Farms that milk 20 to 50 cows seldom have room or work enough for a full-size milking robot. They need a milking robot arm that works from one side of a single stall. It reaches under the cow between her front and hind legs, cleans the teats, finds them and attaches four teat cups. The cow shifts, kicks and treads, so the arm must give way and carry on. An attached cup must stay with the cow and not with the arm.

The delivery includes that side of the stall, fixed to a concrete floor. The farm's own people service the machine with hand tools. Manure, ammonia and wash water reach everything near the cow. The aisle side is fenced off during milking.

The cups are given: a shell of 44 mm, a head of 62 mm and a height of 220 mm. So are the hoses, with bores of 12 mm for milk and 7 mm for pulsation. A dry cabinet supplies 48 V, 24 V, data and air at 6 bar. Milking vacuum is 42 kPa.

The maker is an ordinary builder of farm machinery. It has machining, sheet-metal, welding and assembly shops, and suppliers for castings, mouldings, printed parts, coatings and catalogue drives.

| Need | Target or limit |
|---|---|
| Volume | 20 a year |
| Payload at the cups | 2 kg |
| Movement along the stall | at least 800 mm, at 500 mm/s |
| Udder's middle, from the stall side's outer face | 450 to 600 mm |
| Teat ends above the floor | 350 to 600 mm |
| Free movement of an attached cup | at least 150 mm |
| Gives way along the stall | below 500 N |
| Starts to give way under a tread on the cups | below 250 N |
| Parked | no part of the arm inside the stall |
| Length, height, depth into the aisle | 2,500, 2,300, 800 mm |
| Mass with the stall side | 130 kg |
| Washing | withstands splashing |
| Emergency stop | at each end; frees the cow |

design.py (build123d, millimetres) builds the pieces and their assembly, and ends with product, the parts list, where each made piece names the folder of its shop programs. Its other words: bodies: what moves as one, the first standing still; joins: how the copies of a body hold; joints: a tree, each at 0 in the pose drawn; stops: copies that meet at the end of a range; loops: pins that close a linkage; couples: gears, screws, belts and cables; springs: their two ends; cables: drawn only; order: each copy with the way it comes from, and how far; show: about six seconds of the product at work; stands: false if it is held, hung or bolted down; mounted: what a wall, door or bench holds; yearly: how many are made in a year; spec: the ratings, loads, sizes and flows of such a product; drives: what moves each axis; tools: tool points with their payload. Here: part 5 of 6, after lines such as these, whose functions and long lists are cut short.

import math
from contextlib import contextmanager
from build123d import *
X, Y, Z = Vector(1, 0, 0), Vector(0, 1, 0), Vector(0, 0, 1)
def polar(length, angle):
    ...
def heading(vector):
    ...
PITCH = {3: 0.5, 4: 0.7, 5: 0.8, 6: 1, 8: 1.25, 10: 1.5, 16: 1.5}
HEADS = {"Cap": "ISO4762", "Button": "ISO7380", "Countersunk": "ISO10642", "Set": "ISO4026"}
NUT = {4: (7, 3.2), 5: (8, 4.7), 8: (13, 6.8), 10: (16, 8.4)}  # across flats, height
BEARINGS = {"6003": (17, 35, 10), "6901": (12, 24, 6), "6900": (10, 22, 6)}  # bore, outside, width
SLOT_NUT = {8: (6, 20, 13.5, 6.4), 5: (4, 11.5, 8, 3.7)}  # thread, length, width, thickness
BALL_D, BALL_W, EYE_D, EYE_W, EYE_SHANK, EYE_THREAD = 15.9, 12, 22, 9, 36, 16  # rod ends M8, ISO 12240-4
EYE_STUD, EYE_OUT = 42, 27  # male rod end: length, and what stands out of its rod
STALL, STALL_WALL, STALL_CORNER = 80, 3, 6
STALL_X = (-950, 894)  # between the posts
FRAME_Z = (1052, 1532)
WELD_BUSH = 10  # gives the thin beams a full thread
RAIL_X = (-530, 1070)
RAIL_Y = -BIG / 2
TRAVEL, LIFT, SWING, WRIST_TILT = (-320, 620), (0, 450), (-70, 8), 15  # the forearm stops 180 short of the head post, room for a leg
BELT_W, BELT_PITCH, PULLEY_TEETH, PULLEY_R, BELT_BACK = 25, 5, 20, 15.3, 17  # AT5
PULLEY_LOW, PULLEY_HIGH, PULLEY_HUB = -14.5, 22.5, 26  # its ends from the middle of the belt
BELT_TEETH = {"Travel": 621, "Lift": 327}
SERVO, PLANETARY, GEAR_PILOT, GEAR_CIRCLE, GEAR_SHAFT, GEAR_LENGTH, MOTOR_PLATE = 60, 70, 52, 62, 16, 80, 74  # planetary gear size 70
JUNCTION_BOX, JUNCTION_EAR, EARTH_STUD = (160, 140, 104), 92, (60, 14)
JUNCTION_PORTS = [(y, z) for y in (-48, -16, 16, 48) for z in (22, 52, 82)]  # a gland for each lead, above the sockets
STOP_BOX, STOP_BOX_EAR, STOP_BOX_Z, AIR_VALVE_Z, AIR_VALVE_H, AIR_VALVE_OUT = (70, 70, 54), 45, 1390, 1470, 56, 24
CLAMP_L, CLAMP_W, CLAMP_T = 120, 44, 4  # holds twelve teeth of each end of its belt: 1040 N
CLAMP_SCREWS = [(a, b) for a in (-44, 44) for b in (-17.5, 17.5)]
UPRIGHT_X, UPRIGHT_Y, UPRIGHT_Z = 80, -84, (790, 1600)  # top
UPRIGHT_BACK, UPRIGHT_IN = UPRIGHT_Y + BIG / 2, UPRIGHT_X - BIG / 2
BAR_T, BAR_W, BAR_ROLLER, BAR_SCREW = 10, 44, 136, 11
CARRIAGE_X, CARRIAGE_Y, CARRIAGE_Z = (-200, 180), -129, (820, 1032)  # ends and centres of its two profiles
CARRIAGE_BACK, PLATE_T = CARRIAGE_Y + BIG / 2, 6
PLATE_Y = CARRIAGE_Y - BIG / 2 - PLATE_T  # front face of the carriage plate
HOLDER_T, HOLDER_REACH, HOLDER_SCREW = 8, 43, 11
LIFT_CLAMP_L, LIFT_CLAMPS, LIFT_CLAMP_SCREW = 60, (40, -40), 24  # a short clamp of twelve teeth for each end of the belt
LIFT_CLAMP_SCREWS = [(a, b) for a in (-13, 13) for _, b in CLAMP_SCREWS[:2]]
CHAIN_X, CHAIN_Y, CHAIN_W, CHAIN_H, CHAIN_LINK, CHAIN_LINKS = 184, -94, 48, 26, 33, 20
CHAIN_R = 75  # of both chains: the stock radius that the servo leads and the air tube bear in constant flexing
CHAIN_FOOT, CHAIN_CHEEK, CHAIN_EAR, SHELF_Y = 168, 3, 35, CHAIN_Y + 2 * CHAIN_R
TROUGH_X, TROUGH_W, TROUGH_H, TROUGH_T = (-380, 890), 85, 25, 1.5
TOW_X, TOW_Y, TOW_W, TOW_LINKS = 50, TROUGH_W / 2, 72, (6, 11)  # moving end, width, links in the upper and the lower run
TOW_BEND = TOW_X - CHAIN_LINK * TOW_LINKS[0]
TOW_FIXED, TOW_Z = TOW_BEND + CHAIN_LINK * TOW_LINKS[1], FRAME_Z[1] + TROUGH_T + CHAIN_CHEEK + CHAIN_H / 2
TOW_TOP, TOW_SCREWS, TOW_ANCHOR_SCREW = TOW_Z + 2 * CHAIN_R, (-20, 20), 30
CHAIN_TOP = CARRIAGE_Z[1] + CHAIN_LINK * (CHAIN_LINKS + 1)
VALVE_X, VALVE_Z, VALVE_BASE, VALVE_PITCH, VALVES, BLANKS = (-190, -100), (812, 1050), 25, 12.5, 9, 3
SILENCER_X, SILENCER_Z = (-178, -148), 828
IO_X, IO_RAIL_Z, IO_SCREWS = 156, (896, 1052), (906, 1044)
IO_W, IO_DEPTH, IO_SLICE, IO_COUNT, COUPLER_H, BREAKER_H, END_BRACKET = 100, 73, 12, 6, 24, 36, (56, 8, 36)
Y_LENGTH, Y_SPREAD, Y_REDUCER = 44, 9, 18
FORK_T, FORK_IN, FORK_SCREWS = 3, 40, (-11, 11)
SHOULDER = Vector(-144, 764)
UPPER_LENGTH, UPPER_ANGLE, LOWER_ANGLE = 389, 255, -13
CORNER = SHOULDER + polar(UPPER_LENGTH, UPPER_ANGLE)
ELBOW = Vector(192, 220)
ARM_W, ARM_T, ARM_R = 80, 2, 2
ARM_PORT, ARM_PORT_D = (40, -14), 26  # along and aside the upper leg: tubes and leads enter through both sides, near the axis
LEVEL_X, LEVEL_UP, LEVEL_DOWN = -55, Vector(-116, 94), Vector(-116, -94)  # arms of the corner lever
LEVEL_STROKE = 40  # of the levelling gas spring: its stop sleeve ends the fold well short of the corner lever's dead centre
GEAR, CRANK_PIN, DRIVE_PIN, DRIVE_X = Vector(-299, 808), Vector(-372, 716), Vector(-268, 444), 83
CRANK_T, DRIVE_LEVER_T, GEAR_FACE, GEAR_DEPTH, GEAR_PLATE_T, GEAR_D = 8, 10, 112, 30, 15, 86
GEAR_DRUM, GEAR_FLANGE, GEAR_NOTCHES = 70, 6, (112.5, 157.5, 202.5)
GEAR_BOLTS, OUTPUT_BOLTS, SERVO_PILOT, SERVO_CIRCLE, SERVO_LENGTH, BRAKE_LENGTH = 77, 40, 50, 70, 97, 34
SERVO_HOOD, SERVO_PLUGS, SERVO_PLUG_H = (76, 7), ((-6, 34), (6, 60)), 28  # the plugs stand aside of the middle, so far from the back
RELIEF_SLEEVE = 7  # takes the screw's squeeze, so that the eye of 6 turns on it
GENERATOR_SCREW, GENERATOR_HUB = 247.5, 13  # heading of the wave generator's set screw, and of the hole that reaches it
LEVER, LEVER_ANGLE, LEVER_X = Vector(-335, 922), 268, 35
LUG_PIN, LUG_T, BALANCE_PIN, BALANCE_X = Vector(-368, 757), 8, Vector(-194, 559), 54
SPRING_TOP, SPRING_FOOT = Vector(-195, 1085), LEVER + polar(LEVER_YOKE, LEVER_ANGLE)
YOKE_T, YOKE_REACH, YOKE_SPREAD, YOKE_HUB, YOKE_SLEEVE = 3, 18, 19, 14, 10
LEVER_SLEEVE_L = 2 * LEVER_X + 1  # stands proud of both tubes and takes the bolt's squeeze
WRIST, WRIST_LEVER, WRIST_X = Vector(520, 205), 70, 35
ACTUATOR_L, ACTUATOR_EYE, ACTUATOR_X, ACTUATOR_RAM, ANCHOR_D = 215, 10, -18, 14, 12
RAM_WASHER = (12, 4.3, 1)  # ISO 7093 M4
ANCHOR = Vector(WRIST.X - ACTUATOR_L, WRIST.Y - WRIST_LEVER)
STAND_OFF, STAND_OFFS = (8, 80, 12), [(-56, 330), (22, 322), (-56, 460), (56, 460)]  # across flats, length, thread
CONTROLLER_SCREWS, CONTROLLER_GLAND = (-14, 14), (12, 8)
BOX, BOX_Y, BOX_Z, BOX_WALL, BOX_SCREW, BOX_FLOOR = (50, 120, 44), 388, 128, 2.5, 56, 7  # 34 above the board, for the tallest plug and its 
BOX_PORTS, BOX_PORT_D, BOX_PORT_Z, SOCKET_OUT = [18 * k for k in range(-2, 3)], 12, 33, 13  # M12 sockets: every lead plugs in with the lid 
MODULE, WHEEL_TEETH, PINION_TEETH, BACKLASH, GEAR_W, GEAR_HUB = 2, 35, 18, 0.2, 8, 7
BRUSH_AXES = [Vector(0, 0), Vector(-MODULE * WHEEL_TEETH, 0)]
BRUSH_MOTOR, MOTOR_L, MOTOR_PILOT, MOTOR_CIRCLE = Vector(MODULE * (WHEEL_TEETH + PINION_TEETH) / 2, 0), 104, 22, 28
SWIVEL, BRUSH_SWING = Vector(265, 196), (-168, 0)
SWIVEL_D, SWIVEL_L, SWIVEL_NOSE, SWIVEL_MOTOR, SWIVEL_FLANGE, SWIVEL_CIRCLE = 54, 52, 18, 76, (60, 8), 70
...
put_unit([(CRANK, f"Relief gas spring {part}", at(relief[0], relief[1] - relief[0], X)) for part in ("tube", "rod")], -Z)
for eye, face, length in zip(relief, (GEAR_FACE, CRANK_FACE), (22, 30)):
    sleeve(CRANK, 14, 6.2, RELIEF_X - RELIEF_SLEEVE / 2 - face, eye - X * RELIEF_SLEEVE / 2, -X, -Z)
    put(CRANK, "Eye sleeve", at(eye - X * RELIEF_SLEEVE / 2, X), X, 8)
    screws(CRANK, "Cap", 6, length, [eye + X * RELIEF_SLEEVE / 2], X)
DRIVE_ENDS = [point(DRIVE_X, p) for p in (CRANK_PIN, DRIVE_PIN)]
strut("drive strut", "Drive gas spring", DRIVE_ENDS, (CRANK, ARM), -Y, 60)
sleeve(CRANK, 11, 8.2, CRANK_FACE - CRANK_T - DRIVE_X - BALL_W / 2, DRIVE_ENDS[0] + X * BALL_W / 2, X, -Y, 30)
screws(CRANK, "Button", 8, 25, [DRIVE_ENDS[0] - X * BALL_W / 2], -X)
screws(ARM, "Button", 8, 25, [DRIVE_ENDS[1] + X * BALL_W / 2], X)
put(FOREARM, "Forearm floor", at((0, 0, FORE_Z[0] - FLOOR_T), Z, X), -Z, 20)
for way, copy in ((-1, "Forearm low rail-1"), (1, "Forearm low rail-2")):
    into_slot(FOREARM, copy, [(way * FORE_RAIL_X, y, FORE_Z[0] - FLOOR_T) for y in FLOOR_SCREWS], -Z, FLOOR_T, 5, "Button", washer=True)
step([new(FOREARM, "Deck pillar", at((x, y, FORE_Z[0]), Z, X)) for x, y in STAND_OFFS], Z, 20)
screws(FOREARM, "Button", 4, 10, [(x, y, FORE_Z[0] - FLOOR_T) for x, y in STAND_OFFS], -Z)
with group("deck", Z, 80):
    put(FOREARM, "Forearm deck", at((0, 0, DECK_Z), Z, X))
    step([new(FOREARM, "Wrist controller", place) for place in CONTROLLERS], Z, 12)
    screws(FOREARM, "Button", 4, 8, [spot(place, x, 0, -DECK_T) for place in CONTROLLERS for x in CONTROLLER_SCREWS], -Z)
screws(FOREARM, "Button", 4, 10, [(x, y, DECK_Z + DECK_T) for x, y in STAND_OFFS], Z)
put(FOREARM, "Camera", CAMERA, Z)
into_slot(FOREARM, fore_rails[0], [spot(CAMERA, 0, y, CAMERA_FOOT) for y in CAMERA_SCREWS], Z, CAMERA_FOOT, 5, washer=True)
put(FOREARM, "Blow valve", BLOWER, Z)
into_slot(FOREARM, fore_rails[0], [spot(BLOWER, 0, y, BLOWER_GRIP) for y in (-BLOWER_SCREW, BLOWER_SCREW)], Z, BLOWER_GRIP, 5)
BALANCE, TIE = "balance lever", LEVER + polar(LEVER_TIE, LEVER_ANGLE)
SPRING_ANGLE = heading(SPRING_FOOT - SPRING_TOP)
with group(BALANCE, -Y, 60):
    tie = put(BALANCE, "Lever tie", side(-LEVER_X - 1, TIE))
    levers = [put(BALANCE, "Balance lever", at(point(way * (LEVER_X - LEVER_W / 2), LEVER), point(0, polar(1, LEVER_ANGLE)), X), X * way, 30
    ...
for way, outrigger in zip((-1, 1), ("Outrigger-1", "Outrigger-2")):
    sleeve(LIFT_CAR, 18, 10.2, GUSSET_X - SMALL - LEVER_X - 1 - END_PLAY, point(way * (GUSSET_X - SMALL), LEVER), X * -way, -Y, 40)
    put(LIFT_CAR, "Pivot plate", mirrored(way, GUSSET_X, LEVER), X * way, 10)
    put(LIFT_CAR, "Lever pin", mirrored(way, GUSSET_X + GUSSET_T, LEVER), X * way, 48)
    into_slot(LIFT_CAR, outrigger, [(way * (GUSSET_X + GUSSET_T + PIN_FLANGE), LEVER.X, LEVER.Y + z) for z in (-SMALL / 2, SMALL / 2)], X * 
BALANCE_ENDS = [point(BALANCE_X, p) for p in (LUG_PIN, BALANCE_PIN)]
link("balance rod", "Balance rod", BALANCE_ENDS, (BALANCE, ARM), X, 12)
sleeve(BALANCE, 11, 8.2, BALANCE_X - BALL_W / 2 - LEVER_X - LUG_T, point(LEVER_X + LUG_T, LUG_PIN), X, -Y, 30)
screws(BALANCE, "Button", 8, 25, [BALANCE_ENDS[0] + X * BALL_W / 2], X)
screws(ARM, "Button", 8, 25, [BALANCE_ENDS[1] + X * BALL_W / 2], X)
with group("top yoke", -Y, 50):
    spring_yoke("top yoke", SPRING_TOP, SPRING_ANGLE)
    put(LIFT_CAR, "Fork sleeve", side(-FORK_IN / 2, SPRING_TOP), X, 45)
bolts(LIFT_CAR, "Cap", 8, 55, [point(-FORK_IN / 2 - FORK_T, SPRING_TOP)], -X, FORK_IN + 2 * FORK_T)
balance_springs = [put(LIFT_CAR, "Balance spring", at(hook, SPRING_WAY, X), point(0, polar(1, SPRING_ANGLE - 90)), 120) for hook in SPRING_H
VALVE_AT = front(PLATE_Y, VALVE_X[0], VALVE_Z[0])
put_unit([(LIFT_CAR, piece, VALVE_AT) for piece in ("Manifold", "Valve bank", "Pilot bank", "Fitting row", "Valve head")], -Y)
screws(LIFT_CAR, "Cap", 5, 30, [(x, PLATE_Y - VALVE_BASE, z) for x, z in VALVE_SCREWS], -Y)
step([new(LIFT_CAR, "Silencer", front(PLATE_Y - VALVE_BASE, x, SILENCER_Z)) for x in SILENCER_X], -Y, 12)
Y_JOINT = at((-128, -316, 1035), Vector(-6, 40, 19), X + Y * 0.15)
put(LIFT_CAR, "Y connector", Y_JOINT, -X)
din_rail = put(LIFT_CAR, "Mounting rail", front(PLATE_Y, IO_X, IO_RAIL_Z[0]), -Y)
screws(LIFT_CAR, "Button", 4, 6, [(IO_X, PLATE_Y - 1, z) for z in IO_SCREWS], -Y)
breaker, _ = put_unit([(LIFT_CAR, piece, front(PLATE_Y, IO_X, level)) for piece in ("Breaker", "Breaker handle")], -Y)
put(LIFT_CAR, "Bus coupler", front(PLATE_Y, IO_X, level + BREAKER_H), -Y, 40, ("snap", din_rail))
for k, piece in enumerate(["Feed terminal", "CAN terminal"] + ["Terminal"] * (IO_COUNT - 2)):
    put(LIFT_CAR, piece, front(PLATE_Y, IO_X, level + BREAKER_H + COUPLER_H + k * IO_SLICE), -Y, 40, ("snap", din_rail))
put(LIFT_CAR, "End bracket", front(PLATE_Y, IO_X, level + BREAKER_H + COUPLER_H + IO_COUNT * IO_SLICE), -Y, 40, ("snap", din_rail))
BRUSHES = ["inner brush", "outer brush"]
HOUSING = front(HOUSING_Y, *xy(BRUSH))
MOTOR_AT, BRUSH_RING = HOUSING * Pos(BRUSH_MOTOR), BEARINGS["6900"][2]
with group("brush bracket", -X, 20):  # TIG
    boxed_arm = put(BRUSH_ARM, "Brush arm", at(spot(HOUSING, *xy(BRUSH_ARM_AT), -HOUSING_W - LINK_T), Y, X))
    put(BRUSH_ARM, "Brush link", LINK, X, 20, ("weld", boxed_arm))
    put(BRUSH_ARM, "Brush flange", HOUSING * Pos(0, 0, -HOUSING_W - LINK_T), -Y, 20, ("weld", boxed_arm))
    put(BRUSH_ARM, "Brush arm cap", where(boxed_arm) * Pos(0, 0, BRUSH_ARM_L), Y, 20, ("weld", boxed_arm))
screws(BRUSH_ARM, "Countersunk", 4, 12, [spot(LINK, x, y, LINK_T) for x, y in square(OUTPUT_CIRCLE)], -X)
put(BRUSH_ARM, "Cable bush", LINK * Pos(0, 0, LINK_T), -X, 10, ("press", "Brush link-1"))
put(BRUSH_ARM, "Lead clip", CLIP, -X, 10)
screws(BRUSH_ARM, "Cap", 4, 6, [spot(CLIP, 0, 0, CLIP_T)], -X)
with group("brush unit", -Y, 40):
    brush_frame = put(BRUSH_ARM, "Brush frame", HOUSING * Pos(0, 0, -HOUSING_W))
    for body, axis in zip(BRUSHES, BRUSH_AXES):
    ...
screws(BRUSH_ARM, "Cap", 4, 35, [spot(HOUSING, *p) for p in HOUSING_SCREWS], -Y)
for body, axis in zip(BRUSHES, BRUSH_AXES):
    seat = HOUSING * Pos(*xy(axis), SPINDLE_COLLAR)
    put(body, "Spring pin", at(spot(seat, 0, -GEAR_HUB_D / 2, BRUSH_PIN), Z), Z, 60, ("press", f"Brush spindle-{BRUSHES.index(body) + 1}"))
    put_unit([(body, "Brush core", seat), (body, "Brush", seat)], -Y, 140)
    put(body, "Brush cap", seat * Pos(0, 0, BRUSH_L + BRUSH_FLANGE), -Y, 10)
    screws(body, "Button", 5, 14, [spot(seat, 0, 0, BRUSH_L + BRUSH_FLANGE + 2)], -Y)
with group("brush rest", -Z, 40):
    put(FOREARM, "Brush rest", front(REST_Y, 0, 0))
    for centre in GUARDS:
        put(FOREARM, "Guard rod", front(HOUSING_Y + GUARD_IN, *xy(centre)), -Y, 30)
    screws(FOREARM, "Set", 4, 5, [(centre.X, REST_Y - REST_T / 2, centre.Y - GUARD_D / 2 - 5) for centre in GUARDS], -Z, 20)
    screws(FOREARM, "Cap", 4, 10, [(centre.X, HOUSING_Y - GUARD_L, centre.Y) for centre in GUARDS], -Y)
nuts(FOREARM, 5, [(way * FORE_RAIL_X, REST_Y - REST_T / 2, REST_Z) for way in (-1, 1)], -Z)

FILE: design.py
# ---- cup carrier, built on the bench and slid onto the wrist
CARRIER_FAR = CARRIER_NEAR + CARRIER_IN
CUP_PLACES = [(f"{end} {flank} cup", Vector(x, CARRIER_Y + way * half, CUP_Z), Vector(seat, CARRIER_Y + way * SEAT_Y, SEAT_Z), level)
              for end, (x, half), seat, level in zip(("rear", "front"), CUPS, SEAT_X, CYLINDER_Z) for flank, way in (("near", -1), ("far", 1))]
NOSES = [at((BULKHEAD_X, CARRIER_Y + way * CYLINDER_Y, level), -X, Y * way) for level in CYLINDER_Z for way in (-1, 1)]
SHEAVES = [Vector(seat + SHEAVE_D / 2, CARRIER_Y + way * SEAT_Y, z) for seat, z in zip(SEAT_X, SHEAVE_Z) for way in (-1, 1)]
LID_Z = CARRIER_Z[1] + WALL_T


def close_wall(y, way):
    out = Y * way
    screws(CARRIER, "Button", 4, 10, [(x, y, z) for x, z in (*HUB_SCREWS, (BULKHEAD_X - BULKHEAD_T / 2, BULKHEAD_SCREW))], out)
    screws(CARRIER, "Button", 6, 12, [(ANCHOR_X, y, ANCHOR.Y)], out)
    tapping(CARRIER, [(x, y - way * NOSE_IN, z) for x, z in NOSE_SCREWS], out)


with group(CARRIER, Y, 90):
    put(CARRIER, "Carrier far wall", front(CARRIER_FAR + WALL_T, WRIST_X, WRIST.Y))
    with group("cord cylinders", -Y, 70):
        put(CARRIER, "Bulkhead", side(BULKHEAD_X - BULKHEAD_T, (CARRIER_Y, BULKHEAD_SCREW)))
        for (name, *_), nose in zip(CUP_PLACES, NOSES):
            put_unit([(CARRIER, "Cord cylinder", nose), (f"{name} piston", "Cord piston", nose)], X, 55)
            put(f"{name} piston", "Cord block", at(spot(nose, 0, 0, BLOCK_FROM + RESERVE), -X, Z), -X, 16)
        for nose in NOSES:
            out = axis_of(nose, X)
            step([new(CARRIER, "Cylinder elbow", at(spot(nose, CYLINDER_D / 2, 0, z), out, way)) for z, way in zip(CYLINDER_PORTS, (X, -X))], out, 8)
    with group("carrier hub", -Y, 70):
        carrier_hub = put(CARRIER, "Carrier hub", front(CARRIER_FAR, WRIST_X, WRIST.Y))
        for y, out in ((CARRIER_NEAR, -Y), (CARRIER_FAR, Y)):
            put(CARRIER, "Bush 16", at((WRIST_X, y, WRIST.Y), out), out, 20, ("press", carrier_hub))
    put(CARRIER, "Nose block", at((STEM_X, CARRIER_Y, NOSE_Z), Z, X), -Y, 50)
    put(CARRIER, "Carrier anchor", front(CARRIER_FAR, ANCHOR_X, ANCHOR.Y), -Y, 20)
    close_wall(CARRIER_FAR + WALL_T, 1)
    put(CARRIER, "Carrier spacer", at((ANCHOR_X, CARRIER_FAR, ANCHOR.Y), -Y), -Y, 70)
    actuator("roll", ACTUATOR_2, -Y)
    put(CARRIER, "Carrier spacer", at((ANCHOR_X, CARRIER_NEAR, ANCHOR.Y), Y), -Y, 40)
    with group("near wall", -Y, 40):
        put(CARRIER, "Carrier near wall", front(CARRIER_NEAR, WRIST_X, WRIST.Y))
        put(CARRIER, "Window pane", front(CARRIER_NEAR - WALL_T, *PANE_AT), -Y)
        bolts(CARRIER, "Button", 4, 8, [(PANE_AT[0] + x, CARRIER_NEAR - WALL_T - PANE_T, PANE_AT[1] + z) for x, z in PANE_SCREWS], -Y, WALL_T + PANE_T)
    close_wall(CARRIER_NEAR - WALL_T, -1)
    with group("cup head", -X, 30):
        cup_head = put(CARRIER, "Cup head", at((NOSE_X, CARRIER_Y, SEAT_Z), Z, X))
        for pair in (SHEAVES[:2], SHEAVES[2:]):
            step([new(CARRIER, "Cord sheave", at(centre, Y)) for centre in pair], -Z, 20)
            put(CARRIER, "Sheave pin", at((pair[0].X, CARRIER_Y - SHEAVE_PIN_L / 2, pair[0].Z), Y), -Y, 45, ("press", cup_head))
        put(CARRIER, "Head cap", at((sum(HEAD_X) / 2, CARRIER_Y, HEAD_TOP), Z, X), Z, 10)
        tapping(CARRIER, [(x, CARRIER_Y + y, HEAD_TOP + HEAD_CAP_T) for x, y in HEAD_SCREWS], Z)
    for y, out in ((CARRIER_Y - HEAD_HALF, -Y), (CARRIER_Y + HEAD_HALF + STRUT_T, Y)):
        put(CARRIER, "Cup strut", front(y, *xy(STRUT_KNEE)), out, 20)
        put(CARRIER, "Cup stay", front(y, *xy(STAY_ENDS[0])) * Rot(0, 0, heading(STAY_ENDS[1] - STAY_ENDS[0])), out, 20)
    bolts(CARRIER, "Cap", 4, 50, [(bolt.X, CARRIER_Y - HEAD_HALF - STRUT_T, bolt.Y) for bolt in NOSE_BOLTS + HEAD_BOLTS], -Y, 2 * (HEAD_HALF + STRUT_T))
    with group("lid", Z):
        carrier_lid = put(CARRIER, "Carrier lid", at((WRIST_X, CARRIER_Y, CARRIER_Z[1]), Z, X))
        put(CARRIER, "Lid grommet", at((LID_SLOT_X, CARRIER_Y, CARRIER_Z[1]), Z, X), Z, 8, ("snap", carrier_lid))
        put(CARRIER, "Lid tab", at((TAB_X, CARRIER_Y, CARRIER_Z[1] - WALL_T), Z, X), -Z, 8)
        bolts(CARRIER, "Button", 4, 8, [(TAB_X, CARRIER_Y, LID_Z)], Z, 2 * WALL_T)
    screws(CARRIER, "Button", 4, 10, [(BULKHEAD_X - BULKHEAD_T / 2, CARRIER_Y, LID_Z)], Z)
    put(CARRIER, "Nose cover", at((WRIST_X, CARRIER_Y, CARRIER_Z[1]), Z, X), Z)
    tapping(CARRIER, [(x, CARRIER_Y, LID_Z) for x in COVER_SCREWS], Z)
    with group("hose block", Z):
        hose_block = put(CARRIER, "Hose block", at((WRIST_X, CARRIER_Y, LID_Z), Z, X))
        for kind, z in zip(NIPPLES, HOSE_Z):
            for y in HOSE_Y:
                put(CARRIER, f"{kind} nipple", at((HOSE_X[0], CARRIER_Y + y, LID_Z + z), X), X, 30, ("glue", hose_block))
    screws(CARRIER, "Cap", 4, 14, [(WRIST_X, CARRIER_Y + y, LID_Z + 4) for y in (-HUB_TOP, HUB_TOP)], Z)
end_screw(WRIST_BODY, "Axle washer", Vector(WRIST_X, CARRIER_FAR + 1.2, WRIST.Y), Y)
put(WRIST_BODY, "Large washer M4", at((WRIST_X, RAM_JOURNAL[1], ANCHOR.Y), Y), Y, 8)
screws(WRIST_BODY, "Button", 4, 8, [(WRIST_X, RAM_JOURNAL[1] + RAM_WASHER[2], ANCHOR.Y)], Y)
for name, foot, seat, _ in CUP_PLACES:
    with group(name, Z, 160):
        shell = put(name, "Cup shell", at(foot, Z, X))
        collar = at(Vector(foot.X, foot.Y, SEAT_Z), Z, Vector(seat.X - foot.X, seat.Y - foot.Y))
        put(name, "Cup collar", collar, Z, 55, ("clamp", shell))
        tapping(name, [spot(collar, COLLAR_SCREW[0], SADDLE_R + COLLAR_SLIT + COLLAR_EAR, COLLAR_SCREW[1])], axis_of(collar, Y))
        put(name, "Cup liner", at(foot, Z, X), Z, 160, ("press", shell))
        if name == CUP_PLACES[0][0]:
            put(name, "Hose guard", at(foot, Z, X), -Z, 55, ("glue", shell))


def tidy(steps_list):
    """Profiles that take no slot nuts need no step for them."""
    return [{**s, "steps": tidy(s["steps"])} if "group" in s else s for s in steps_list if s.get("put") != []]

def placed(piece, part):
    return [place * part for place in places[piece]]


# ================================================================ pieces, joints and cables
ALU, PROFILE, SHEET_ALU, STAINLESS, HARD_STAINLESS = "aluminium 6061-T6", "aluminium 6063-T6", "aluminium 5052-H32", "stainless steel 304", "stainless steel 420"
MADE = [  # material, finish, pieces
    (PROFILE, "aluminium", ["Rail", "End profile", "Rung", "Upright", "Upright tie", "Carriage head", "Carriage foot", "Outrigger", "Forearm top rail", "Forearm low rail", "Forearm cross"]),
    (ALU, "aluminium", ["Pulley base", "Pulley cheek", "Stop block", "Lift dog", "Roller bar", "Belt bridge", "Belt block", "Lift motor plate", "Roller holder", "Lift belt plate", "Carriage plate",
                        "Level bracket", "Pivot plate", "Head hanger", "Tail hanger", "Gear plate", "Drive lever", "Crank", "Forearm head side", "Forearm tail side", "Head elbow block", "Tail elbow block", "Pivot block",
                        "Nose strip", "Brush rest", "Wrist support", "Swivel plate", "Carrier hub", "Bulkhead", "Tail spacer", "Head spacer", "Carrier spacer"]),
    (SHEET_ALU, "aluminium", ["Head gusset", "Tail gusset", "Chain shelf", "Forearm floor", "Forearm deck"]),
    (STAINLESS, "stainless steel", ["Stall post", "Lower beam", "Upper beam", "Angle", "Frame bearer", "End stop", "Chain trough", "Travel mount", "Belt shim", "Half shim", "Idler shaft", "Spring fork", "Balance lever", "Lever tie", "Lever lug", "Lever pin", "Yoke", "Yoke hub",
                                    "Balance spring", "Balance rod", "Level rod", "Arm head side", "Arm tail side", "Arm inner strip", "Arm outer strip", "Axle", "Drive pin", "Balance pin", "Corner pin",
                                    "Axle washer", "Pin washer", "Corner plate", "Corner web", "Corner hub", "Forearm anchor", "Crank stop", "Rod block", "Cross wall", "Brush arm", "Brush link", "Brush flange", "Brush arm cap",
                                    "Brush pinion", "Brush cap", "Carrier far wall", "Carrier near wall", "Carrier lid", "Lid tab", "Nose cover", "Cup strut", "Cup stay"]),
    (HARD_STAINLESS, "stainless steel", ["Wrist axle", "Wrist pin", "Carrier anchor", "Brush spindle", "Guard rod"]),  # 420 bar, bought hardened to a yield of 720 MPa
    ("brass C360", "brass", ["Crank pivot"]),
    ("acetal (POM)", "#6f7a8a plastic", ["Brush gear"]),
    ("PA12", "#8c9096 plastic", ["Board box", "Board lid"]),
    ("PA12", "#b4b4b2 plastic", ["Brush frame"]),
    ("PA12", "#3c4046 plastic", ["Cup head", "Head cap", "Nose block", "Cup collar", "Hose guard", "Hose block"]),
    ("acrylic", "clear", ["Window pane"]),
    ("FR4", "green", ["Arm board"]),
]
pieces = {name: {"folder": name.lower().replace(" ", "_"), "material": material, "finish": finish} for material, finish, names in MADE for name in names}


def thread(size, start, end, male=False, pitch=None):
    return {"male": male, "d": size, "pitch": pitch or PITCH[size], "from": list(start), "to": list(end)}


def bought(name, *parts):
    """The parts of one unit: (piece, material, finish, grams, threads...)."""
    for piece, material, finish, grams, *threads in parts:
        pieces[piece] = {"bought": name, "material": material, "finish": finish, "grams": grams, **({"threads": threads} if threads else {})}


STEEL, BRIGHT, BLACK, WHITE = "steel C45", "stainless steel", "black plastic", "#e4e6e8 plastic"
pieces.update({piece: {"bought": f"{HEADS[kind]} M{size}x{length}", "finish": BRIGHT} for piece, (kind, size, length) in screw_kinds.items()})
pieces.update({f"Nut M{size}": {"bought": f"ISO4032 M{size}", "finish": BRIGHT} for size in NUT})
pieces.update({f"Bearing {size} {ring} ring": {"bought": f"BEARING {size}"} for size in BEARINGS for ring in ("inner", "outer")})
pieces.update({piece: {"bought": f"spacer sleeve {outside} x {bore:g} x {length:g}", "material": ALU, "finish": "aluminium"} for piece, (outside, bore, length) in sleeve_kinds.items()})
pieces.update({"Tapping screw": {"bought": "TAPPING 2.9x9.5"}, "Wrist dowel": {"bought": "ISO2338 10x32"}, "Crank dowel": {"bought": "ISO2338 10x18"},
               "Washer M4": {"bought": "ISO7089 M4", "finish": BRIGHT}, "Washer M8": {"bought": "ISO7089 M8", "finish": BRIGHT}, "Thin nut M8": {"bought": "ISO4035 M8", "finish": BRIGHT}})
for slot, (size, _, _, thick) in SLOT_NUT.items():
    bought(f"T-slot nut for profile, slot {slot}, M{size}, with a sprung ball that keeps its place", (f"Slot nut {slot}", "mild steel", "zinc steel", 13 if slot == 8 else 2, thread(size, (0, 0, 0.15 * slot), (0, 0, -thick))))
# The studs are turned to take up the play of the pinned holders and bars; drawn centric
for axis, reach, plate in (("Travel", RAIL_Y - UPRIGHT_BACK - BAR_T, BAR_T), ("Lift", UPRIGHT_Y - CARRIAGE_BACK - HOLDER_T, HOLDER_T)):
    bought(f"track roller for 10 mm shaft, sealed ball bearings, eccentric stud M10, reach {reach:g}", (f"{axis} roller", "bearing steel 100Cr6", "chrome", 75),
           (f"{axis} roller stud", STEEL, BRIGHT, 110, thread(10, (0, 0, reach + plate - 2), (0, 0, reach + plate + 10), True)))
bought("hardened guide shaft 10 on a clamp strip for slot 8, 1600 long", ("Travel track", "hardened shaft steel", "chrome", 1150))
bought("hardened guide shaft 10 on a clamp strip for slot 8, 770 long", ("Lift track", "hardened shaft steel", "chrome", 550))
for axis, teeth in BELT_TEETH.items():  # drawn closed; really an open length, whose two ends are clamped to the carriage
    bought(f"timing belt AT5, 25 wide, polyurethane with steel cords, {teeth * BELT_PITCH} long", (f"{axis} belt", "TPU", "#c9d2dc plastic", round(0.085 * teeth * BELT_PITCH)))
    pieces[f"{axis} belt"]["flexible"] = True
for piece, bore in (("Idler pulley", 10), ("Drive pulley", GEAR_SHAFT)):
    bought(f"timing pulley AT5, 20 teeth, 25 mm belt, bore {bore}", (piece, ALU, "aluminium", 60, thread(4, (PULLEY_HUB / 2, 0, PULLEY_HIGH - 4), (bore / 2, 0, PULLEY_HIGH - 4))))
for piece, length, points, grams in (("Belt clamp", CLAMP_L, CLAMP_SCREWS, 170), ("Lift belt clamp", LIFT_CLAMP_L, LIFT_CLAMP_SCREWS, 85)):
    bought(f"toothed clamp plate for belt AT5 25, {length} long", (piece, STAINLESS, BRIGHT, grams, *(thread(4, (x, y, 0), (x, y, BELT_BACK - PULLEY_R + CLAMP_T)) for x, y in points)))
for axis, ratio, grams in (("Travel", 5, 3200), ("Lift", 16, 3400)):
    bought(f"servo motor 48 V 400 W 1.27 N m 3000 rpm, absolute encoder, holding brake 1.3 N m, planetary gear size 70, {ratio} to 1, with a long shaft for 2 kN radial",
           (f"{axis} servo", ALU, "black paint", grams, *(thread(5, (x, y, 0), (x, y, 8)) for x, y in square(GEAR_CIRCLE))),
           (f"{axis} servo shaft", STEEL, "steel", 135, thread(6, (0, 0, shaft_end(axis)), (0, 0, shaft_end(axis) + 14))))
bought("servo motor 48 V 400 W 1.27 N m 3000 rpm, absolute encoder and holding brake", ("Shoulder servo", ALU, "black paint", 1350), ("Shoulder servo shaft", STEEL, "steel", 130))
bought("strain wave reducer, unit 20, 100 to 1, 52 N m, with crossed roller bearing and lip seal",
       ("Gear housing", STEEL, BRIGHT, 600, *(thread(5, (x, y, GEAR_DEPTH), (x, y, GEAR_DEPTH - GEAR_FLANGE)) for x, y in square(GEAR_BOLTS, 0))),
       ("Flexspline", STEEL, BRIGHT, 220, *(thread(5, (x, y, 0), (x, y, 10)) for x, y in square(OUTPUT_BOLTS))),
       ("Wave generator", STEEL, "steel", 150, thread(5, *(polar(r, GENERATOR_SCREW) + Z * (GEAR_DEPTH + GEAR_PLATE_T / 2) for r in (GENERATOR_HUB, 7)))))
bought("contactless magnetic encoder 24 V, 14 bit, IP67", ("Arm encoder", ALU, BLACK, 60))
bought("magnet screw M6 x 12 for the encoder", ("Magnet screw", STAINLESS, BRIGHT, 5, thread(6, (0, 0, 0), (0, 0, -12), True)))
bought("inductive limit switch 24 V, range 8 mm on all metals, IP67", ("Limit switch", "PBT-GF30", "#e0a020 plastic", 15))
bought("rubber buffer 20 x 15, stud M6", ("Buffer", "rubber", "black rubber", 12, thread(6, (0, 0, 0), (0, 0, -10), True)))
bought("junction box IP65, ten sockets (three motors, three encoders, 24 V, fieldbus, Ethernet, stop and limit circuit), twelve glands M16, earth stud",
       ("Junction box", "PC", "#b8bcc0 plastic", 1300, thread(22, (0, JUNCTION_BOX[1] / 2, JUNCTION_BOX[2] / 2), (0, JUNCTION_BOX[1] / 2 - 30, JUNCTION_BOX[2] / 2), pitch=1.5)))
bought("enclosure for one 22 mm button, IP65, with gland", ("Stop box", "PC", "#e8c020 plastic", 130, thread(22, (0, 0, STOP_BOX[2]), (0, 0, STOP_BOX[2] - 30), pitch=1.5)))
bought("lockable air shut-off and exhaust valve, 10 bar, with coupling plug and push-in port for tube 10", ("Air valve", ALU, "aluminium", 150))
bought("emergency stop 22 mm, two break contacts, 24 V", ("Stop button", "PA6", "#c8201c plastic", 60, thread(22, (0, 0, 0), (0, 0, -25), True, 1.5)))
bought(f"cable chain 48 x 26, bend radius R{CHAIN_R}, with end bracket", ("Cable chain", "PA6-GF30", BLACK, 495))
bought(f"cable chain 72 x 26, bend radius R{CHAIN_R}, with end bracket", ("Travel chain", "PA6-GF30", BLACK, 635))
bought("fixed end bracket for cable chain 48 x 26, with strain relief comb", ("Lift chain anchor", "PA6-GF30", BLACK, 14))
bought("fixed end bracket for cable chain 72 x 26, with strain relief comb", ("Travel chain anchor", "PA6-GF30", BLACK, 25))
bought("stainless spring pin ISO 8752 5 x 12", ("Locating pin", "stainless spring steel 301", BRIGHT, 1.2))
bought("stainless large washer ISO 7093 M8", ("Large washer M8", STAINLESS, BRIGHT, 6))
bought("stainless large washer ISO 7093 M5", ("Large washer M5", STAINLESS, BRIGHT, 1.5))
bought("stainless large washer ISO 7093 M4", ("Large washer M4", STAINLESS, BRIGHT, 0.8))
bought("flanged polymer bush 10 x 12 x 16, bore E10 after pressing in", ("Bush 10", "acetal (POM)", "#50555a plastic", 1))
bought("flanged polymer bush 16 x 18 x 17, bore E10 after pressing in", ("Bush 16", "acetal (POM)", "#50555a plastic", 2))
for piece, length in (("Fork sleeve", FORK_IN), ("Lever sleeve", LEVER_SLEEVE_L)):
    bought(f"bronze sleeve 8 x {YOKE_SLEEVE} x {length}", (piece, "phosphor bronze", "bronze", length / 4))
bought("stainless weld-in bush M6, 10 x 10", ("Weld bush", STAINLESS, BRIGHT, 4, thread(6, (0, 0, 0), (0, 0, WELD_BUSH))))
bought("M12 power panel socket, L-coded, five poles, IP67, 12 A, with gasket and a short lead with the board's plug",
       ("Box socket", "brass C360", "chrome", 12, thread(BOX_PORT_D, (0, 0, 0), (0, 0, -BOX_WALL - 6), True, 1)))
bought("lock nut M12 x 1 for the panel socket", ("Socket nut", "brass C360", "chrome", 2, thread(BOX_PORT_D, (0, 0, 0), (0, 0, 3), pitch=1)))
bought("rubber grommet for a 26 mm hole, bore 22", ("Arm grommet", "rubber EPDM", "black rubber", 2))
bought("flanged rubber cable bush for a 9 mm hole, bore 5", ("Cable bush", "rubber EPDM", "black rubber", 0.5))
bought("rubber edge grommet for a cut-out of 40 x 56", ("Lid grommet", "rubber EPDM", "black rubber", 3))
bought("self-adhesive EPDM foam strip 2.5 x 3", ("Box gasket", "foam", "black rubber", 0.3))
bought("ribbed plug for square tube 80 x 3", ("Post plug", "LDPE", BLACK, 32))
bought("shoulder screw ISO 7379 8 x 12, M6", ("Shoulder screw", STAINLESS, BRIGHT, 12, thread(6, (0, 0, 0), (0, 0, -11), True)))
bought("stainless spring pin ISO 8752 3 x 18", ("Spring pin", "stainless spring steel 301", BRIGHT, 1))
bought("stainless spring pin ISO 8752 3 x 40", ("Sheave pin", "stainless spring steel 301", BRIGHT, 1.5))
bought("stainless rod end, tapped M8, bore 8, 10 kN", ("Rod end", STAINLESS, BRIGHT, 33, thread(8, (0, 0, EYE_SHANK), (0, 0, EYE_SHANK - EYE_THREAD))), ("Rod end ball", HARD_STAINLESS, "chrome", 10))
bought("stainless rod end, stud M8, bore 8, 10 kN", ("Male rod end", STAINLESS, BRIGHT, 28, thread(8, (0, 0, 17), (0, 0, EYE_STUD), True)), ("Male rod end ball", HARD_STAINLESS, "chrome", 10))
for name, strut_sizes, stroke, force, grams in (("Level", LEVEL_STRUT, LEVEL_STROKE, 800, 220), ("Drive", DRIVE_STRUT, 80, 700, 120)):
    bought(f"stainless gas spring {strut_sizes[1]}/{strut_sizes[0]}, stroke {stroke} to a cushioned stop, {force} N, studs M8", (f"{name} gas spring tube", STAINLESS, BRIGHT, grams, thread(8, (0, 0, 0), (0, 0, -STRUT_STUD), True)),
           (f"{name} gas spring rod", STAINLESS, "chrome", grams / 2, thread(8, (0, 0, strut_sizes[2]), (0, 0, strut_sizes[2] + STRUT_STUD), True)))
bought("stainless gas spring 8/19, stroke 20, 650 N, with eyes 8.1", ("Relief gas spring tube", STAINLESS, BRIGHT, 60), ("Relief gas spring rod", STAINLESS, "chrome", 25))
bought(f"bronze sleeve 6 x 8 x {RELIEF_SLEEVE}", ("Eye sleeve", "phosphor bronze", "bronze", 1.3))
bought("polyurethane buffer ring 22 x 18, stretched over a post of 16", ("Crank buffer", "TPU", "black rubber", 4))
bought("electric ball screw actuator 24 V 30 W, 400 N, 50 mm/s, stroke 50, with a load-holding brake on the screw for 2500 N static, and position feedback, IP65",
       ("Actuator", ALU, "aluminium", 680), ("Actuator ram", STAINLESS, "chrome", 110), ("Actuator bush", "acetal (POM)", "#50555a plastic", 0.4))
bought("round air cylinder 16 x 110, short rear cap, magnetic piston, 121 N at 6 bar",
       ("Cord cylinder", STAINLESS, "aluminium", 92, thread(16, (0, 0, 0), (0, 0, 17), True), *(thread(5, (CYLINDER_D / 2, 0, z), (CYLINDER_D / 2 - 5, 0, z)) for z in CYLINDER_PORTS)),
       ("Cord piston", STAINLESS, "chrome", 46, thread(6, (0, 0, 22 + RESERVE), (0, 0, 38 + RESERVE), True)))
bought("miniature banjo elbow M5, barb for tube 4", ("Cylinder elbow", "brass C360", "chrome", 3, thread(5, (0, 0, 0), (0, 0, -3.5), True)))
bought("stainless cord block, ball-bearing sheave 12, tapped M6", ("Cord block", STAINLESS, BRIGHT, 11, thread(6, (0, 0, 0), (0, 0, 12))))
bought("stainless V-groove roller 3 x 12 x 4, sealed", ("Cord sheave", HARD_STAINLESS, BRIGHT, 2.5))
for kind, (d, bore, length) in NIPPLES.items():
    bought(f"stainless hose nipple {d} x {bore} x {length}, beaded", (f"{kind} nipple", "stainless steel 316", BRIGHT, d))

bought("geared rotary actuator 24 V 20 W, 10 N m, peak 15 N m, 10 rpm, hollow flange output, with holding brake, CAN and position feedback, IP65",
       ("Swivel drive", ALU, "black paint", 330, *(thread(4, (x, y, 0), (x, y, -SWIVEL_FLANGE[1])) for x, y in square(SWIVEL_CIRCLE))),
       ("Swivel output", STAINLESS, BRIGHT, 110, *(thread(4, (x, y, OUTPUT_FACE), (x, y, OUTPUT_FACE + 10)) for x, y in square(OUTPUT_CIRCLE))))
bought("sealed gear motor, 36 across, 24 V 1.5 A, 1100 rpm, 0.2 N m, IP65", ("Brush motor", STEEL, "grey zinc steel", 420, *(thread(3, (x, y, 0), (x, y, -7)) for x, y in square(MOTOR_CIRCLE))), ("Brush motor shaft", STEEL, "steel", 11))
bought("teat brush 66 x 128, nylon tufts", ("Brush core", "PP", "#e6e2d6 plastic", 66), ("Brush", "PA6", "#e0404c plastic", 80))
bought("teat cup shell with milk and pulsation nipples", ("Cup shell", "PPSU", "white plastic", 105))
bought("teat cup liner, food-grade silicone", ("Cup liner", "silicone", "#c01828 rubber", 110))
bought("3D teat camera, Gigabit Ethernet with power on the same lead, 5 W, one switched output, IP67", ("Camera", ALU, "#8c9096 paint", 60))
bought("motor controller 24 V 5 A, CAN, in a stainless case, IP65",
       ("Wrist controller", STAINLESS, BRIGHT, 150, *(thread(4, (x, 0, 0), (x, 0, 8)) for x in CONTROLLER_SCREWS)))
bought("aluminium hexagon stand-off 8 x 80, tapped M4 at both ends",
       ("Deck pillar", ALU, "aluminium", 11, *(thread(4, (0, 0, z), (0, 0, z + way * STAND_OFF[2])) for z, way in ((0, 1), (STAND_OFF[1], -1)))))
bought("stainless P clip for a lead of 4, rubber-lined", ("Lead clip", STAINLESS, BRIGHT, 3))
bought("2/2 solenoid air valve 24 V 1 W, shut at rest, with a nozzle of 1 mm, for tube 6, IP65", ("Blow valve", "PBT-GF30", "#596070 plastic", 70))
bought("valve terminal 24 V, nine 5/2 valves, two of them with regulators, multicore plug, IP65",
       ("Manifold", ALU, "aluminium", 700, *(thread(10, (x - VALVE_X[0], SILENCER_Z - VALVE_Z[0], VALVE_BASE), (x - VALVE_X[0], SILENCER_Z - VALVE_Z[0], VALVE_BASE - 10), pitch=1) for x in SILENCER_X)),
       ("Valve bank", "PA6-GF30", WHITE, 400), ("Pilot bank", "PA6-GF30", BLACK, 150), ("Fitting row", "PBT-GF30", BLACK, 50), ("Valve head", "PA6-GF30", BLACK, 150))
bought("exhaust silencer M10 x 1", ("Silencer", "HDPE", "#2f8fd8 plastic", 8, thread(10, (0, 0, 0), (0, 0, -8), True, 1)))
bought("push-in Y connector for tube 10", ("Y connector", "PBT-GF30", BLACK, 18))
bought("mounting rail 35 x 7.5", ("Mounting rail", "mild steel", "zinc steel", 55))
bought("fieldbus terminal 24 V, eight channels, clips on a 35 mm rail", ("Terminal", "PC", "#d4d6d2 plastic", 55))
bought("fieldbus CAN master terminal, with its 120 ohm end resistor, clips on a 35 mm rail", ("CAN terminal", "PC", "#d4d6d2 plastic", 55))
bought("fieldbus power feed terminal 24 V 10 A, with an earth contact to the rail, clips on a 35 mm rail", ("Feed terminal", "PC", "#d4d6d2 plastic", 55))
bought("fieldbus coupler 24 V, clips on a 35 mm rail", ("Bus coupler", "PC", "#d4d6d2 plastic", 110))
bought("end bracket, clips on a 35 mm rail", ("End bracket", "PA6", "#b4b6b4 plastic", 9))
bought("circuit breaker, two poles, 10 A DC, clips on a 35 mm rail", ("Breaker", "PA6 V0", "#d4d6d2 plastic", 200), ("Breaker handle", "PA6 V0", "#f06a14 plastic", 6))


def hinge(name, on, moves, centre, axis=X, **more):
    return {"name": name, "type": "hinge", "on": on, "moves": moves, "at": list(centre), "axis": list(axis), **more}


def slide(name, on, moves, centre, axis, stroke, **more):
    return {"name": name, "type": "slide", "on": on, "moves": moves, "at": list(centre), "axis": list(axis), "range": list(stroke), **more}


def loop(a, b, centre, axis=X):
    return {"between": [a, b], "at": list(centre), "axis": list(axis)}


RAM = (-20, 20)
joints = [
    slide("travel", FRAME, TRAVEL_CAR, (0, RAIL_Y, FRAME_Z[0]), X, TRAVEL),
    slide("lift", TRAVEL_CAR, LIFT_CAR, (0, UPRIGHT_Y, CARRIAGE_Z[1]), Z, LIFT),
    hinge("shoulder", LIFT_CAR, ARM, point(0, SHOULDER), range=SWING),
    hinge("elbow", ARM, FOREARM, point(0, ELBOW)),
    hinge("wrist pitch", FOREARM, WRIST_BODY, point(0, WRIST), range=(-WRIST_TILT, WRIST_TILT)),
    hinge("wrist roll", WRIST_BODY, CARRIER, (WRIST_X, CARRIER_Y, WRIST.Y), Y, range=(-WRIST_TILT, WRIST_TILT)),
    hinge("corner lever", ARM, CORNER_LEVER, point(LEVEL_X, CORNER)),
    hinge("level strut", LIFT_CAR, "level strut", LEVEL_STRUT_ENDS[0]),
    hinge("level rod", CORNER_LEVER, "level rod", LEVEL_ROD_ENDS[0]),
    hinge("crank", LIFT_CAR, CRANK, point(GEAR_FACE, GEAR)),
    hinge("shoulder rotor", LIFT_CAR, ROTOR, point(SERVO_FACE, GEAR)),
    hinge("drive strut", CRANK, "drive strut", DRIVE_ENDS[0]),
    hinge("balance lever", LIFT_CAR, BALANCE, point(0, LEVER)),
    hinge("balance rod", BALANCE, "balance rod", BALANCE_ENDS[0]),
    # The springs' pull keeps both yokes in line
    hinge("top yoke", LIFT_CAR, "top yoke", point(0, SPRING_TOP), range=(-37, 4), holds_by="load"),
    hinge("foot yoke", BALANCE, "foot yoke", point(0, SPRING_FOOT), range=(-6, 55), holds_by="load"),
    hinge("pitch actuator", FOREARM, "pitch actuator", ACTUATOR_1.position),
    slide("pitch ram", "pitch actuator", "pitch ram", spot(ACTUATOR_1, 0, 0, 140), Y, RAM),
    hinge("roll actuator", CARRIER, "roll actuator", ACTUATOR_2.position, Y),
    slide("roll ram", "roll actuator", "roll ram", spot(ACTUATOR_2, 0, 0, 140), X, RAM),
    hinge(BRUSH_ARM, FOREARM, BRUSH_ARM, SWIVEL_AT.position, range=BRUSH_SWING),
    hinge("brush pinion", BRUSH_ARM, "brush pinion", MOTOR_AT.position, Y),
    *(hinge(body, BRUSH_ARM, body, spot(HOUSING, *xy(axis)), Y) for body, axis in zip(BRUSHES, BRUSH_AXES)),
    *(hinge(name, on, name, where(pulley).position, axis) for name, on, pulley, axis in (
        ("travel pulley", FRAME, travel_pulley, Z), ("travel idler", FRAME, travel_idler, Z), ("lift pulley", TRAVEL_CAR, lift_pulley, X), ("lift idler", TRAVEL_CAR, lift_idler, X))),
    *(hinge(name, on, name, centre, Y) for name, on, _, centre, _, _ in rollers),
    *(slide(f"{name} piston", CARRIER, f"{name} piston", nose.position, -X, (0, STROKE)) for (name, *_), nose in zip(CUP_PLACES, NOSES)),
    *(slide(name, CARRIER, name, seat, Z, (0, CORD), comes_out=True) for name, _, seat, _ in CUP_PLACES),
]
loops = [
    loop("level strut", CORNER_LEVER, LEVEL_STRUT_ENDS[1]), loop("level rod", FOREARM, LEVEL_ROD_ENDS[1]),
    loop("drive strut", ARM, DRIVE_ENDS[1]), loop("balance rod", ARM, BALANCE_ENDS[1]),
    loop("pitch ram", WRIST_BODY, spot(ACTUATOR_1, 0, 0, ACTUATOR_L)), loop("roll ram", WRIST_BODY, spot(ACTUATOR_2, 0, 0, ACTUATOR_L), Y),
]
couples = [
    {"follows": "shoulder rotor", "drive": "crank", "ratio": -100, "between": ["Wave generator-1", "Flexspline-1"], "unit": True},
    {"follows": BRUSHES[0], "drive": "brush pinion", "ratio": -PINION_TEETH / WHEEL_TEETH, "between": ["Brush gear-1", "Brush pinion-1"]},
    {"follows": BRUSHES[1], "drive": BRUSHES[0], "ratio": -1, "between": ["Brush gear-2", "Brush gear-1"]},
    {"follows": "travel pulley", "drive": "travel", "ratio": 360 / (PULLEY_TEETH * BELT_PITCH), "between": [travel_pulley, travel_clamp], "belt": travel_belt},
    {"follows": "travel idler", "drive": "travel pulley", "between": [travel_idler, travel_pulley], "belt": travel_belt},
    {"follows": "lift pulley", "drive": "lift", "ratio": -360 / (PULLEY_TEETH * BELT_PITCH), "between": [lift_pulley, lift_clamp], "belt": lift_belt},
    {"follows": "lift idler", "drive": "lift pulley", "between": [lift_idler, lift_pulley], "belt": lift_belt},
    *({"follows": name, "drive": axis, "between": [wheel, track], "friction": True} for name, _, axis, _, wheel, track in rollers),
    *({"follows": name, "drive": f"{name} piston", "ratio": FALLS, "cable": True} for name, *_ in CUP_PLACES),
]
# Travel: 1.27 N m through 5 to 1 gives 380 N. Its amplifier is held to 400 N and its brake slips at about 430 N, so the arm gives way along the stall to a leg or a kick;
# Lift: its amplifier is held to the 870 N that ten belt teeth bear. The controller raises it as the arm swings, to keep the forearm off the floor.
# Shoulder: its gas springs give way, in either direction, at 110 N m where the linkage is weakest.
# Wrist: the level gas spring folds the forearm under about 170 N on the cups, and up to 270 N at the end of its stroke; the roll actuator then holds 1850 N of its 2500.
drives = [
    {"joint": "travel", "by": ["Travel servo-1", "Travel servo shaft-1"], "rated": 380, "peak": 400, "speed": 500, "brake": True},
    {"joint": "lift", "by": ["Lift servo-1", "Lift servo shaft-1"], "rated": 800, "peak": 870, "speed": 310, "brake": True},
    {"joint": "shoulder", "by": ["Shoulder servo-1", "Shoulder servo shaft-1"], "rated": 100, "peak": 110, "speed": 55, "brake": True},
    {"joint": "wrist pitch", "by": ["Actuator-1", "Actuator ram-1"], "rated": 27, "peak": 28, "speed": 40, "brake": True},
    {"joint": "wrist roll", "by": ["Actuator-2", "Actuator ram-2"], "rated": 27, "peak": 28, "speed": 40, "brake": True},
    {"joint": BRUSH_ARM, "by": ["Swivel drive-1", "Swivel output-1"], "rated": 10, "peak": 15, "speed": 60, "brake": True},
    {"joint": "brush pinion", "by": ["Brush motor-1", "Brush motor shaft-1"], "rated": 0.2, "peak": 0.6, "speed": 6600},
    *({"joint": f"{name} piston", "by": [f"Cord cylinder-{k}", f"Cord piston-{k}"], "rated": 104, "peak": 104, "speed": 200} for k, (name, *_) in enumerate(CUP_PLACES, 1)),
]


def swung(angle):
    """The shoulder at an angle, with the yokes in line with their springs."""
    reach = SHOULDER + (BALANCE_PIN - SHOULDER).rotate(Axis.Z, angle) - LEVER
    arm, link_length = (LUG_PIN - LEVER).length, (BALANCE_PIN - LUG_PIN).length
    lever = heading(reach) - math.degrees(math.acos((arm**2 + reach.length**2 - link_length**2) / (2 * arm * reach.length))) - heading(LUG_PIN - LEVER)
    spring = heading(LEVER + (SPRING_FOOT - LEVER).rotate(Axis.Z, lever) - SPRING_TOP) - SPRING_ANGLE
    return {"shoulder": angle, "top yoke": round(spring), "foot yoke": round(spring - lever)}


# Supplies come from a dry cabinet, which is left out, to the sockets of the junction box. It also holds the controller and the vision computer.
# 48 V, 30 A: one amplifier with its fuse in the cabinet for each of the three servos (10 A, held to 15 A at the peak). Power leads of 4 x 1 mm2 carry the earth and
#     a brake pair, which the amplifier switches; encoder leads run beside them. Travel: two leads from the box. Lift: two through the travel chain.
#     Shoulder: two through both chains.
# 24 V, 10 A, earthed: grey lead of 3 x 1.5 mm2 through both chains to the breaker, then to the bus coupler and its terminals. These switch the valve terminal (grey
#     multicore, 0.6 A) and the brush motor, and read the arm encoder. The feed terminal and the CAN terminal share the grey lead to the arm board (fuse 6.3 A).
#     The board hands 24 V and CAN on to the controllers of both wrist actuators (1.3 A each) and to the brush arm's swivel drive (0.9 A), which has its own
#     bridge, brake and feedback, and ends the bus with 120 ohm. It switches the brush motor (1.5 A, 4.5 A at a start) behind a slow fuse of 2.5 A, which a jammed brush blows.
# Earth: green and yellow leads bond the frame to the box's stud, the forearm to the earthed mounting rail, and the carrier, across its plastic bushes, to the forearm.
# Fieldbus: violet lead from the box to the coupler. One limit switch on each slide reports its motor end to the box; the absolute encoders guard the other end.
# Camera: its own black Ethernet lead, through both chains and the arm, takes its depth images to the vision computer and brings its 5 W. It switches the blow valve.
# Stop buttons, one at each end of the rail, in series: both break contacts pass through the box to the amplifiers' torque-off inputs and the 24 V contactor. The brakes
#     of all axes fall in, the blow valve shuts, and the valves vent the cord cylinders, which frees the cups.
# Air, 6 bar: blue tube 10 from the shut-off valve to the valve terminal, then tubes 6 and 4 through the arm. Four valves each draw one cup home; two more, turned down to
#     1 bar, push the pistons out in pairs and so slacken the cords. A branch feeds the blow valve, which clears the camera's lenses with short puffs of 60 l/min.
# Vacuum, 42 kPa: milk and pulsation hoses from each cup to the nipples of the hose block. The milk plant's own hose bundle, which hangs free from the stall's side,
#     plugs into their other ends. It is left out, like the stall's rinsing and spraying nozzles
# In the chains every lead is of a continuous-flex type and the air tube of polyurethane; each is tied to the brackets at both ends
cables = []
BLUE, GREY, VIOLET, DARK, MILKY, EARTH = "#0c86f0 plastic", "#aab2c4 plastic", "#a868b8 plastic", "black rubber", "#d5d9e0 rubber", "#9ab818 plastic"


def lead(d, finish, *route, start=None, end=None):
    """A cable through points; a body's name holds for the points after it, and (point, way) sets its heading there. It leaves along start and arrives along end."""
    way = []
    for item in route:
        if isinstance(item, str):
            body = item
        else:
            way.append((body, Vector(item[0]), item[1]) if isinstance(item, tuple) and len(item) == 2 else (body, Vector(item), None))
    chords = [b - a for (_, a, _), (_, b, _) in zip(way, way[1:])]
    bends = [a.normalized() * b.length + b.normalized() * a.length for a, b in zip(chords, chords[1:])]
    headings = [Vector(start or chords[0]), *bends, Vector(end or chords[-1])]
    cables.append({"d": d, "finish": finish, "through": [[body, list(p), list((fixed or to).normalized())] for (body, p, fixed), to in zip(way, headings)]})


def shifted(points, *by):
    return [Vector(p) + Vector(*by) for p in points]


def tie(body, radius, centre, way):
    ring = at(centre, way)
    lead(2.5, BLACK, body, *(spot(ring, polar(radius, 60 * k)) for k in range(7)), start=axis_of(ring, Y), end=axis_of(ring, Y))


def in_arm(x, way, ahead, aside):
    """In through the port on one side, down both legs past the pins, and out under the elbow axle. ahead, aside: the place in the port; x: the lane in the legs."""
    def on_leg(x, along, aside):
        return point(x, SHOULDER + polar(along, UPPER_ANGLE) + polar(aside, UPPER_ANGLE + 90))

    along, aside, radius, inward = ARM_PORT[0] + ahead, ARM_PORT[1] + aside, 26 - ahead, X * -way
    port = [(on_leg(way * (ARM_W / 2 + out), along, aside), inward) for out in (8, -2)]
    bend = (on_leg(way * (ARM_W / 2 - 2 - radius), along + radius, aside), point(0, polar(1, UPPER_ANGLE)))
    upper = [on_leg(x, *p) for p in ((150, -24), (211, -20), (290, -14), (341, -16), (395, -24))]
    low = [point(x, ELBOW + polar(along, LOWER_ANGLE) + polar(aside, LOWER_ANGLE + 90)) for along, aside in ((-455, 0), (-380, -12), (-90, -20), (0, -22))]
    return [ARM, *port, bend, *upper, *low, FOREARM, (x, 236, 200)]


GLAND_TOP = [spot(JUNCTION, JUNCTION_BOX[0] / 2 + 16, y, z) for y, z in JUNCTION_PORTS]


def half_turn(centre, radius, start, way):
    """A half circle of a lead: it enters on the side start of the centre, heading along way."""
    return [(Vector(centre) + (start * to.X + way * to.Y) * radius, way * to.X - start * to.Y) for to in (polar(1, angle) for angle in range(0, 181, 45))]


def trailing(y, gland=None):
    """From a gland of the box, over the head post and along the trough, and through the travel chain in the lane y."""
    rise = [] if gland is None else [GLAND_TOP[gland], ((GLAND_TOP[gland].X, y, TOW_Z - 60), Z)]
    return [FRAME, *rise, ((RAIL_X[1] - 10, y, TOW_Z + (10 if gland is None else 0)), -X), ((TROUGH_X[1], y, TOW_Z), -X), ((TOW_BEND + TRAVEL[1] + 80, y, TOW_Z), -X),
            TRAVEL_CAR, *half_turn((TOW_BEND, y, TOW_Z + CHAIN_R), CHAIN_R, -Z, -X), ((TOW_X + 24, y, TOW_TOP), X)]


def in_chain(y, x, out=0):
    """From the lane y of the travel chain, under the shelf, and through the lift chain in the lane x; out: from its middle line, away from the bend."""
    down, up = Vector(TOW_X + 54, y, TOW_TOP - 30), Vector(x, SHELF_Y + out, TOW_TOP - 30)
    span = up - down
    dip = half_turn((down + up) / 2 - Z * (x - CHAIN_X + CHAIN_W / 2 + out), span.length / 2, -span.normalized(), -Z)  # the further lanes hang lower
    top = half_turn((x, CHAIN_Y + CHAIN_R, CHAIN_TOP), CHAIN_R + out, Y, Z)
    return [(down, -Z), *dip, (up, Z), LIFT_CAR, *top, ((x, CHAIN_Y - out, 1075), -Z), (x, CHAIN_Y + 3 - out, 1030), (x + 14, CHAIN_Y - 4, 940)]


def servo_plug(copy, k, length=GEAR_LENGTH + SERVO_LENGTH + BRAKE_LENGTH):
    x, back = SERVO_PLUGS[k]
    return spot(where(copy), x, SERVO / 2 + SERVO_PLUG_H, length - back)


SERVO_LEADS = [(8, DARK), (5, VIOLET)]  # power and brake, encoder
for k, (d, finish) in enumerate(SERVO_LEADS):
    gland, plug = GLAND_TOP[9 + k], servo_plug("Travel servo-1", k)
    lead(d, finish, FRAME, gland, gland + Vector(-22, -36, 52), plug + Vector(22, -62, 42), plug, start=Z, end=Y)
TRAVEL_SWITCH = spot(where("Limit switch-2"), -8, 0, 2)
lead(4, DARK, FRAME, TRAVEL_SWITCH, (TRAVEL_SWITCH + Vector(-13, 1, -13), -Z), (TRAVEL_SWITCH + Vector(0, 3, -26), X), ((RAIL_X[1], -44, TRAVEL_SWITCH.Z - 26), X), GLAND_TOP[6], start=-X, end=-Z)
UNDER_BEAM = FRAME_Z[1] - STALL - 3
lead(5, DARK, FRAME, spot(TAIL_STOP, 0, -5, STOP_BOX[2] / 2), (spot(TAIL_STOP, 0, -STOP_BOX[1] / 2 - 16, STOP_BOX[2] / 2), Y), (-588, 54, 1415), ((-530, 14, UNDER_BEAM), X), ((STALL_X[1] - 70, 14, UNDER_BEAM), X),
     ((STALL_X[1] - 6, -5, UNDER_BEAM), X), ((STALL_X[1] + STALL + 6, -5, UNDER_BEAM), X), ((RAIL_X[1] - 20, 8, 1440), X), ((RAIL_X[1] + 30, 8, 1440), X), GLAND_TOP[3], start=Y, end=-Z)
for k, (d, finish) in enumerate(SERVO_LEADS):
    y, plug = (64.8, 71.5)[k], servo_plug("Lift servo-1", k)
    lead(d, finish, *trailing(y, 1 + k), ((TOW_X + 60, y - 4, TOW_TOP + 36), Z), (70, y - 24, TOW_TOP + 84), (-20, y - 85, TOW_TOP + 100), plug + Vector(50, 10, 60), plug, start=Z, end=-Z)
lead(4, DARK, *trailing(58.6, 0), ((TOW_X + 44, 52, TOW_TOP + 20), Z), (68, 20, TOW_TOP + 40), (42, -30, TOW_TOP + 24), ((38, -47, TOW_TOP - 30), -Z), ((38, -47, 1470), -Z), (50, -60, 1436),
     spot(where("Limit switch-1"), -8, 0, 2), start=Z, end=Z)
EARTH_AT = spot(JUNCTION, EARTH_STUD[0], -JUNCTION_BOX[1] / 2 - 8, EARTH_STUD[1])
lead(4, EARTH, FRAME, EARTH_AT, EARTH_AT + Vector(-4, -12, 34), spot(JUNCTION, JUNCTION_EAR, -5, 6), start=Z, end=-Y)

Y_WAY = axis_of(Y_JOINT)
lead(10, BLUE, FRAME, spot(AIR_VALVE, AIR_VALVE_H, 0, AIR_VALVE_OUT), *trailing(16), *in_chain(16, 169.5), (250, -125, 860), (330, -180, 865), (325, -235, 940), (245, -240, 1012), (170, -232, 1045),
     (115, -222, 1070), (40, -217, 1122), (-5, -212, 1135), (-55, -208, 1117), (-85, -210, 1078), (-92, -222, 1020), (-108, -240, 960), (-120, -278, 900), (-105, -332, 880), (-110, -368, 925),
     (-115, -372, 980), (-121, -350, 1014), Y_JOINT.position, start=Z, end=Y_WAY)
lead(10, BLUE, LIFT_CAR, spot(Y_JOINT, Y_SPREAD, 0, Y_LENGTH), (-128, -222, 1069), spot(VALVE_AT, 38, VALVE_H + 20, 44), start=Y_WAY, end=Y)
COUPLER_Z, TERMINAL_FACE = IO_RAIL_Z[0] + 2 + BREAKER_H, PLATE_Y - IO_DEPTH
lead(6, VIOLET, *trailing(24.3, 11), *in_chain(24.3, 178.5, 3.2), (250, -140, 875), (290, -205, 890), (262, -262, 932), (195, -272, 936), (IO_X + 14, TERMINAL_FACE + 6, COUPLER_Z + 10), start=Z, end=Y)
lead(7, GREY, *trailing(37.3, 8), *in_chain(37.3, 186), (250, -150, 885), (275, -210, 900), (235, -246, 906), (190, -236, 904), (IO_X + 32, PLATE_Y - 50, COUPLER_Z - 18), start=Z, end=Y)
for k, (d, finish) in enumerate(SERVO_LEADS):
    y, x = ((45.3, 194), (52.5, 201))[k]
    lead(d, finish, *trailing(y, 4 + k), *in_chain(y, x), *shifted([(280, -125, 860), (390, -230, 835), (470, -305, 830), (465, -335, 880), (380, -312, 920), (305, -302, 922)], 0, -7 * k, -7 * k),
         servo_plug("Shoulder servo-1", k, SERVO_LENGTH + BRAKE_LENGTH), start=Z, end=-Z)
for x, finish in ((-37, "red plastic"), (-29, DARK)):
    lead(2.5, finish, LIFT_CAR, (IO_X + x, PLATE_Y - 50, COUPLER_Z - 6), (IO_X + x + 6, -246, 934), (IO_X + x + 56, -280, 944), (IO_X + x + 68, -282, 958), (IO_X + x + 52, -274, 968),
         (IO_X + x + 12, -252, 960), (IO_X + x, TERMINAL_FACE, COUPLER_Z + 20), start=-Y, end=Y)

CONDUIT = [(200, -212, 1045), (125, -204, 1066), (45, -200, 1112), (-5, -194, 1124), (-55, -190, 1116), (-80, -186, 1070), (-78, -186, 1000), (-84, -200, 925)]
lead(16, DARK, LIFT_CAR, *CONDUIT)  # corrugated conduit round the valves' multicore
for k, finish in enumerate(["red plastic", "white plastic", "blue plastic", "red plastic", "white plastic", "yellow plastic", "#c04890 plastic", "white plastic"]):
    port = Vector(IO_X - 4 + 20 * (k % 2), TERMINAL_FACE + 2, COUPLER_Z + COUPLER_H + IO_SLICE * (k // 2 + 2) + 9)
    lead(1.6, finish, LIFT_CAR, CONDUIT[0], (240 + 2 * k, -230, 1042 - k), (252 + 4 * k, -268, 1022), (222 + 3 * k, -290, 996 + 3 * k), port + Vector(10, -36, -2), port, start=X, end=Y)
COIL = [(-112, -238, 850), (-128, -216, 800), (-120, -226, 710), (-84, -262, 650), (-78, -292, 725), (-92, -284, 812)]  # spare length, tied to the carriage
COIL_MIDDLE = Vector(-103, -253, 755)
turns = [COIL_MIDDLE + Vector(p.X * wide - 4 * k, p.Y * wide - 4 * k, p.Z * (0.9 + wide / 10) + 4 * k) for k, wide in enumerate((1, 0.55, 0.78, 0.32)) for p in shifted(COIL, *-COIL_MIDDLE)]
lead(8, GREY, LIFT_CAR, CONDUIT[-1], (-98, -222, 872), *turns[1:], (-108, -268, 850), (-92, -312, 858), (-88, -347, 900), (-95, -337, 955), (-97, -282, 998), (-100, -238, 1024),
     spot(VALVE_AT, 80, VALVE_H - 16, 56), start=-Z, end=Y)


def round_hanger(k, x):
    """From the valves, tied in a bundle of seven, and with slack for the swing into the arm's tail side."""
    place = polar(6.2 if k < 6 else 0, 60 * k)
    dy, dz = xy(place)
    return [(-222 - dz, -180 + dy, 862), (-222 - dz, -174 + dy, 820), (-196, -178 + dy, 780 - dz), (-130, -184 + dy, 762 - dz), *in_arm(x, -1, dz, dy)]


def to_carrier(k, x):
    """Up from the lane x behind the near cross profile, and past the controllers to the far one."""
    lane, layer = 2 - k % 3, k // 3
    return [(x - 8 + 6 * layer, 263, 232 - 3 * layer), (-46 + 7 * lane, 294, 252 - 8 * layer), (-60 + 7 * lane, 365, 262 - 8 * layer), (-62 + 10 * lane, 470, 280 - 10 * layer)]
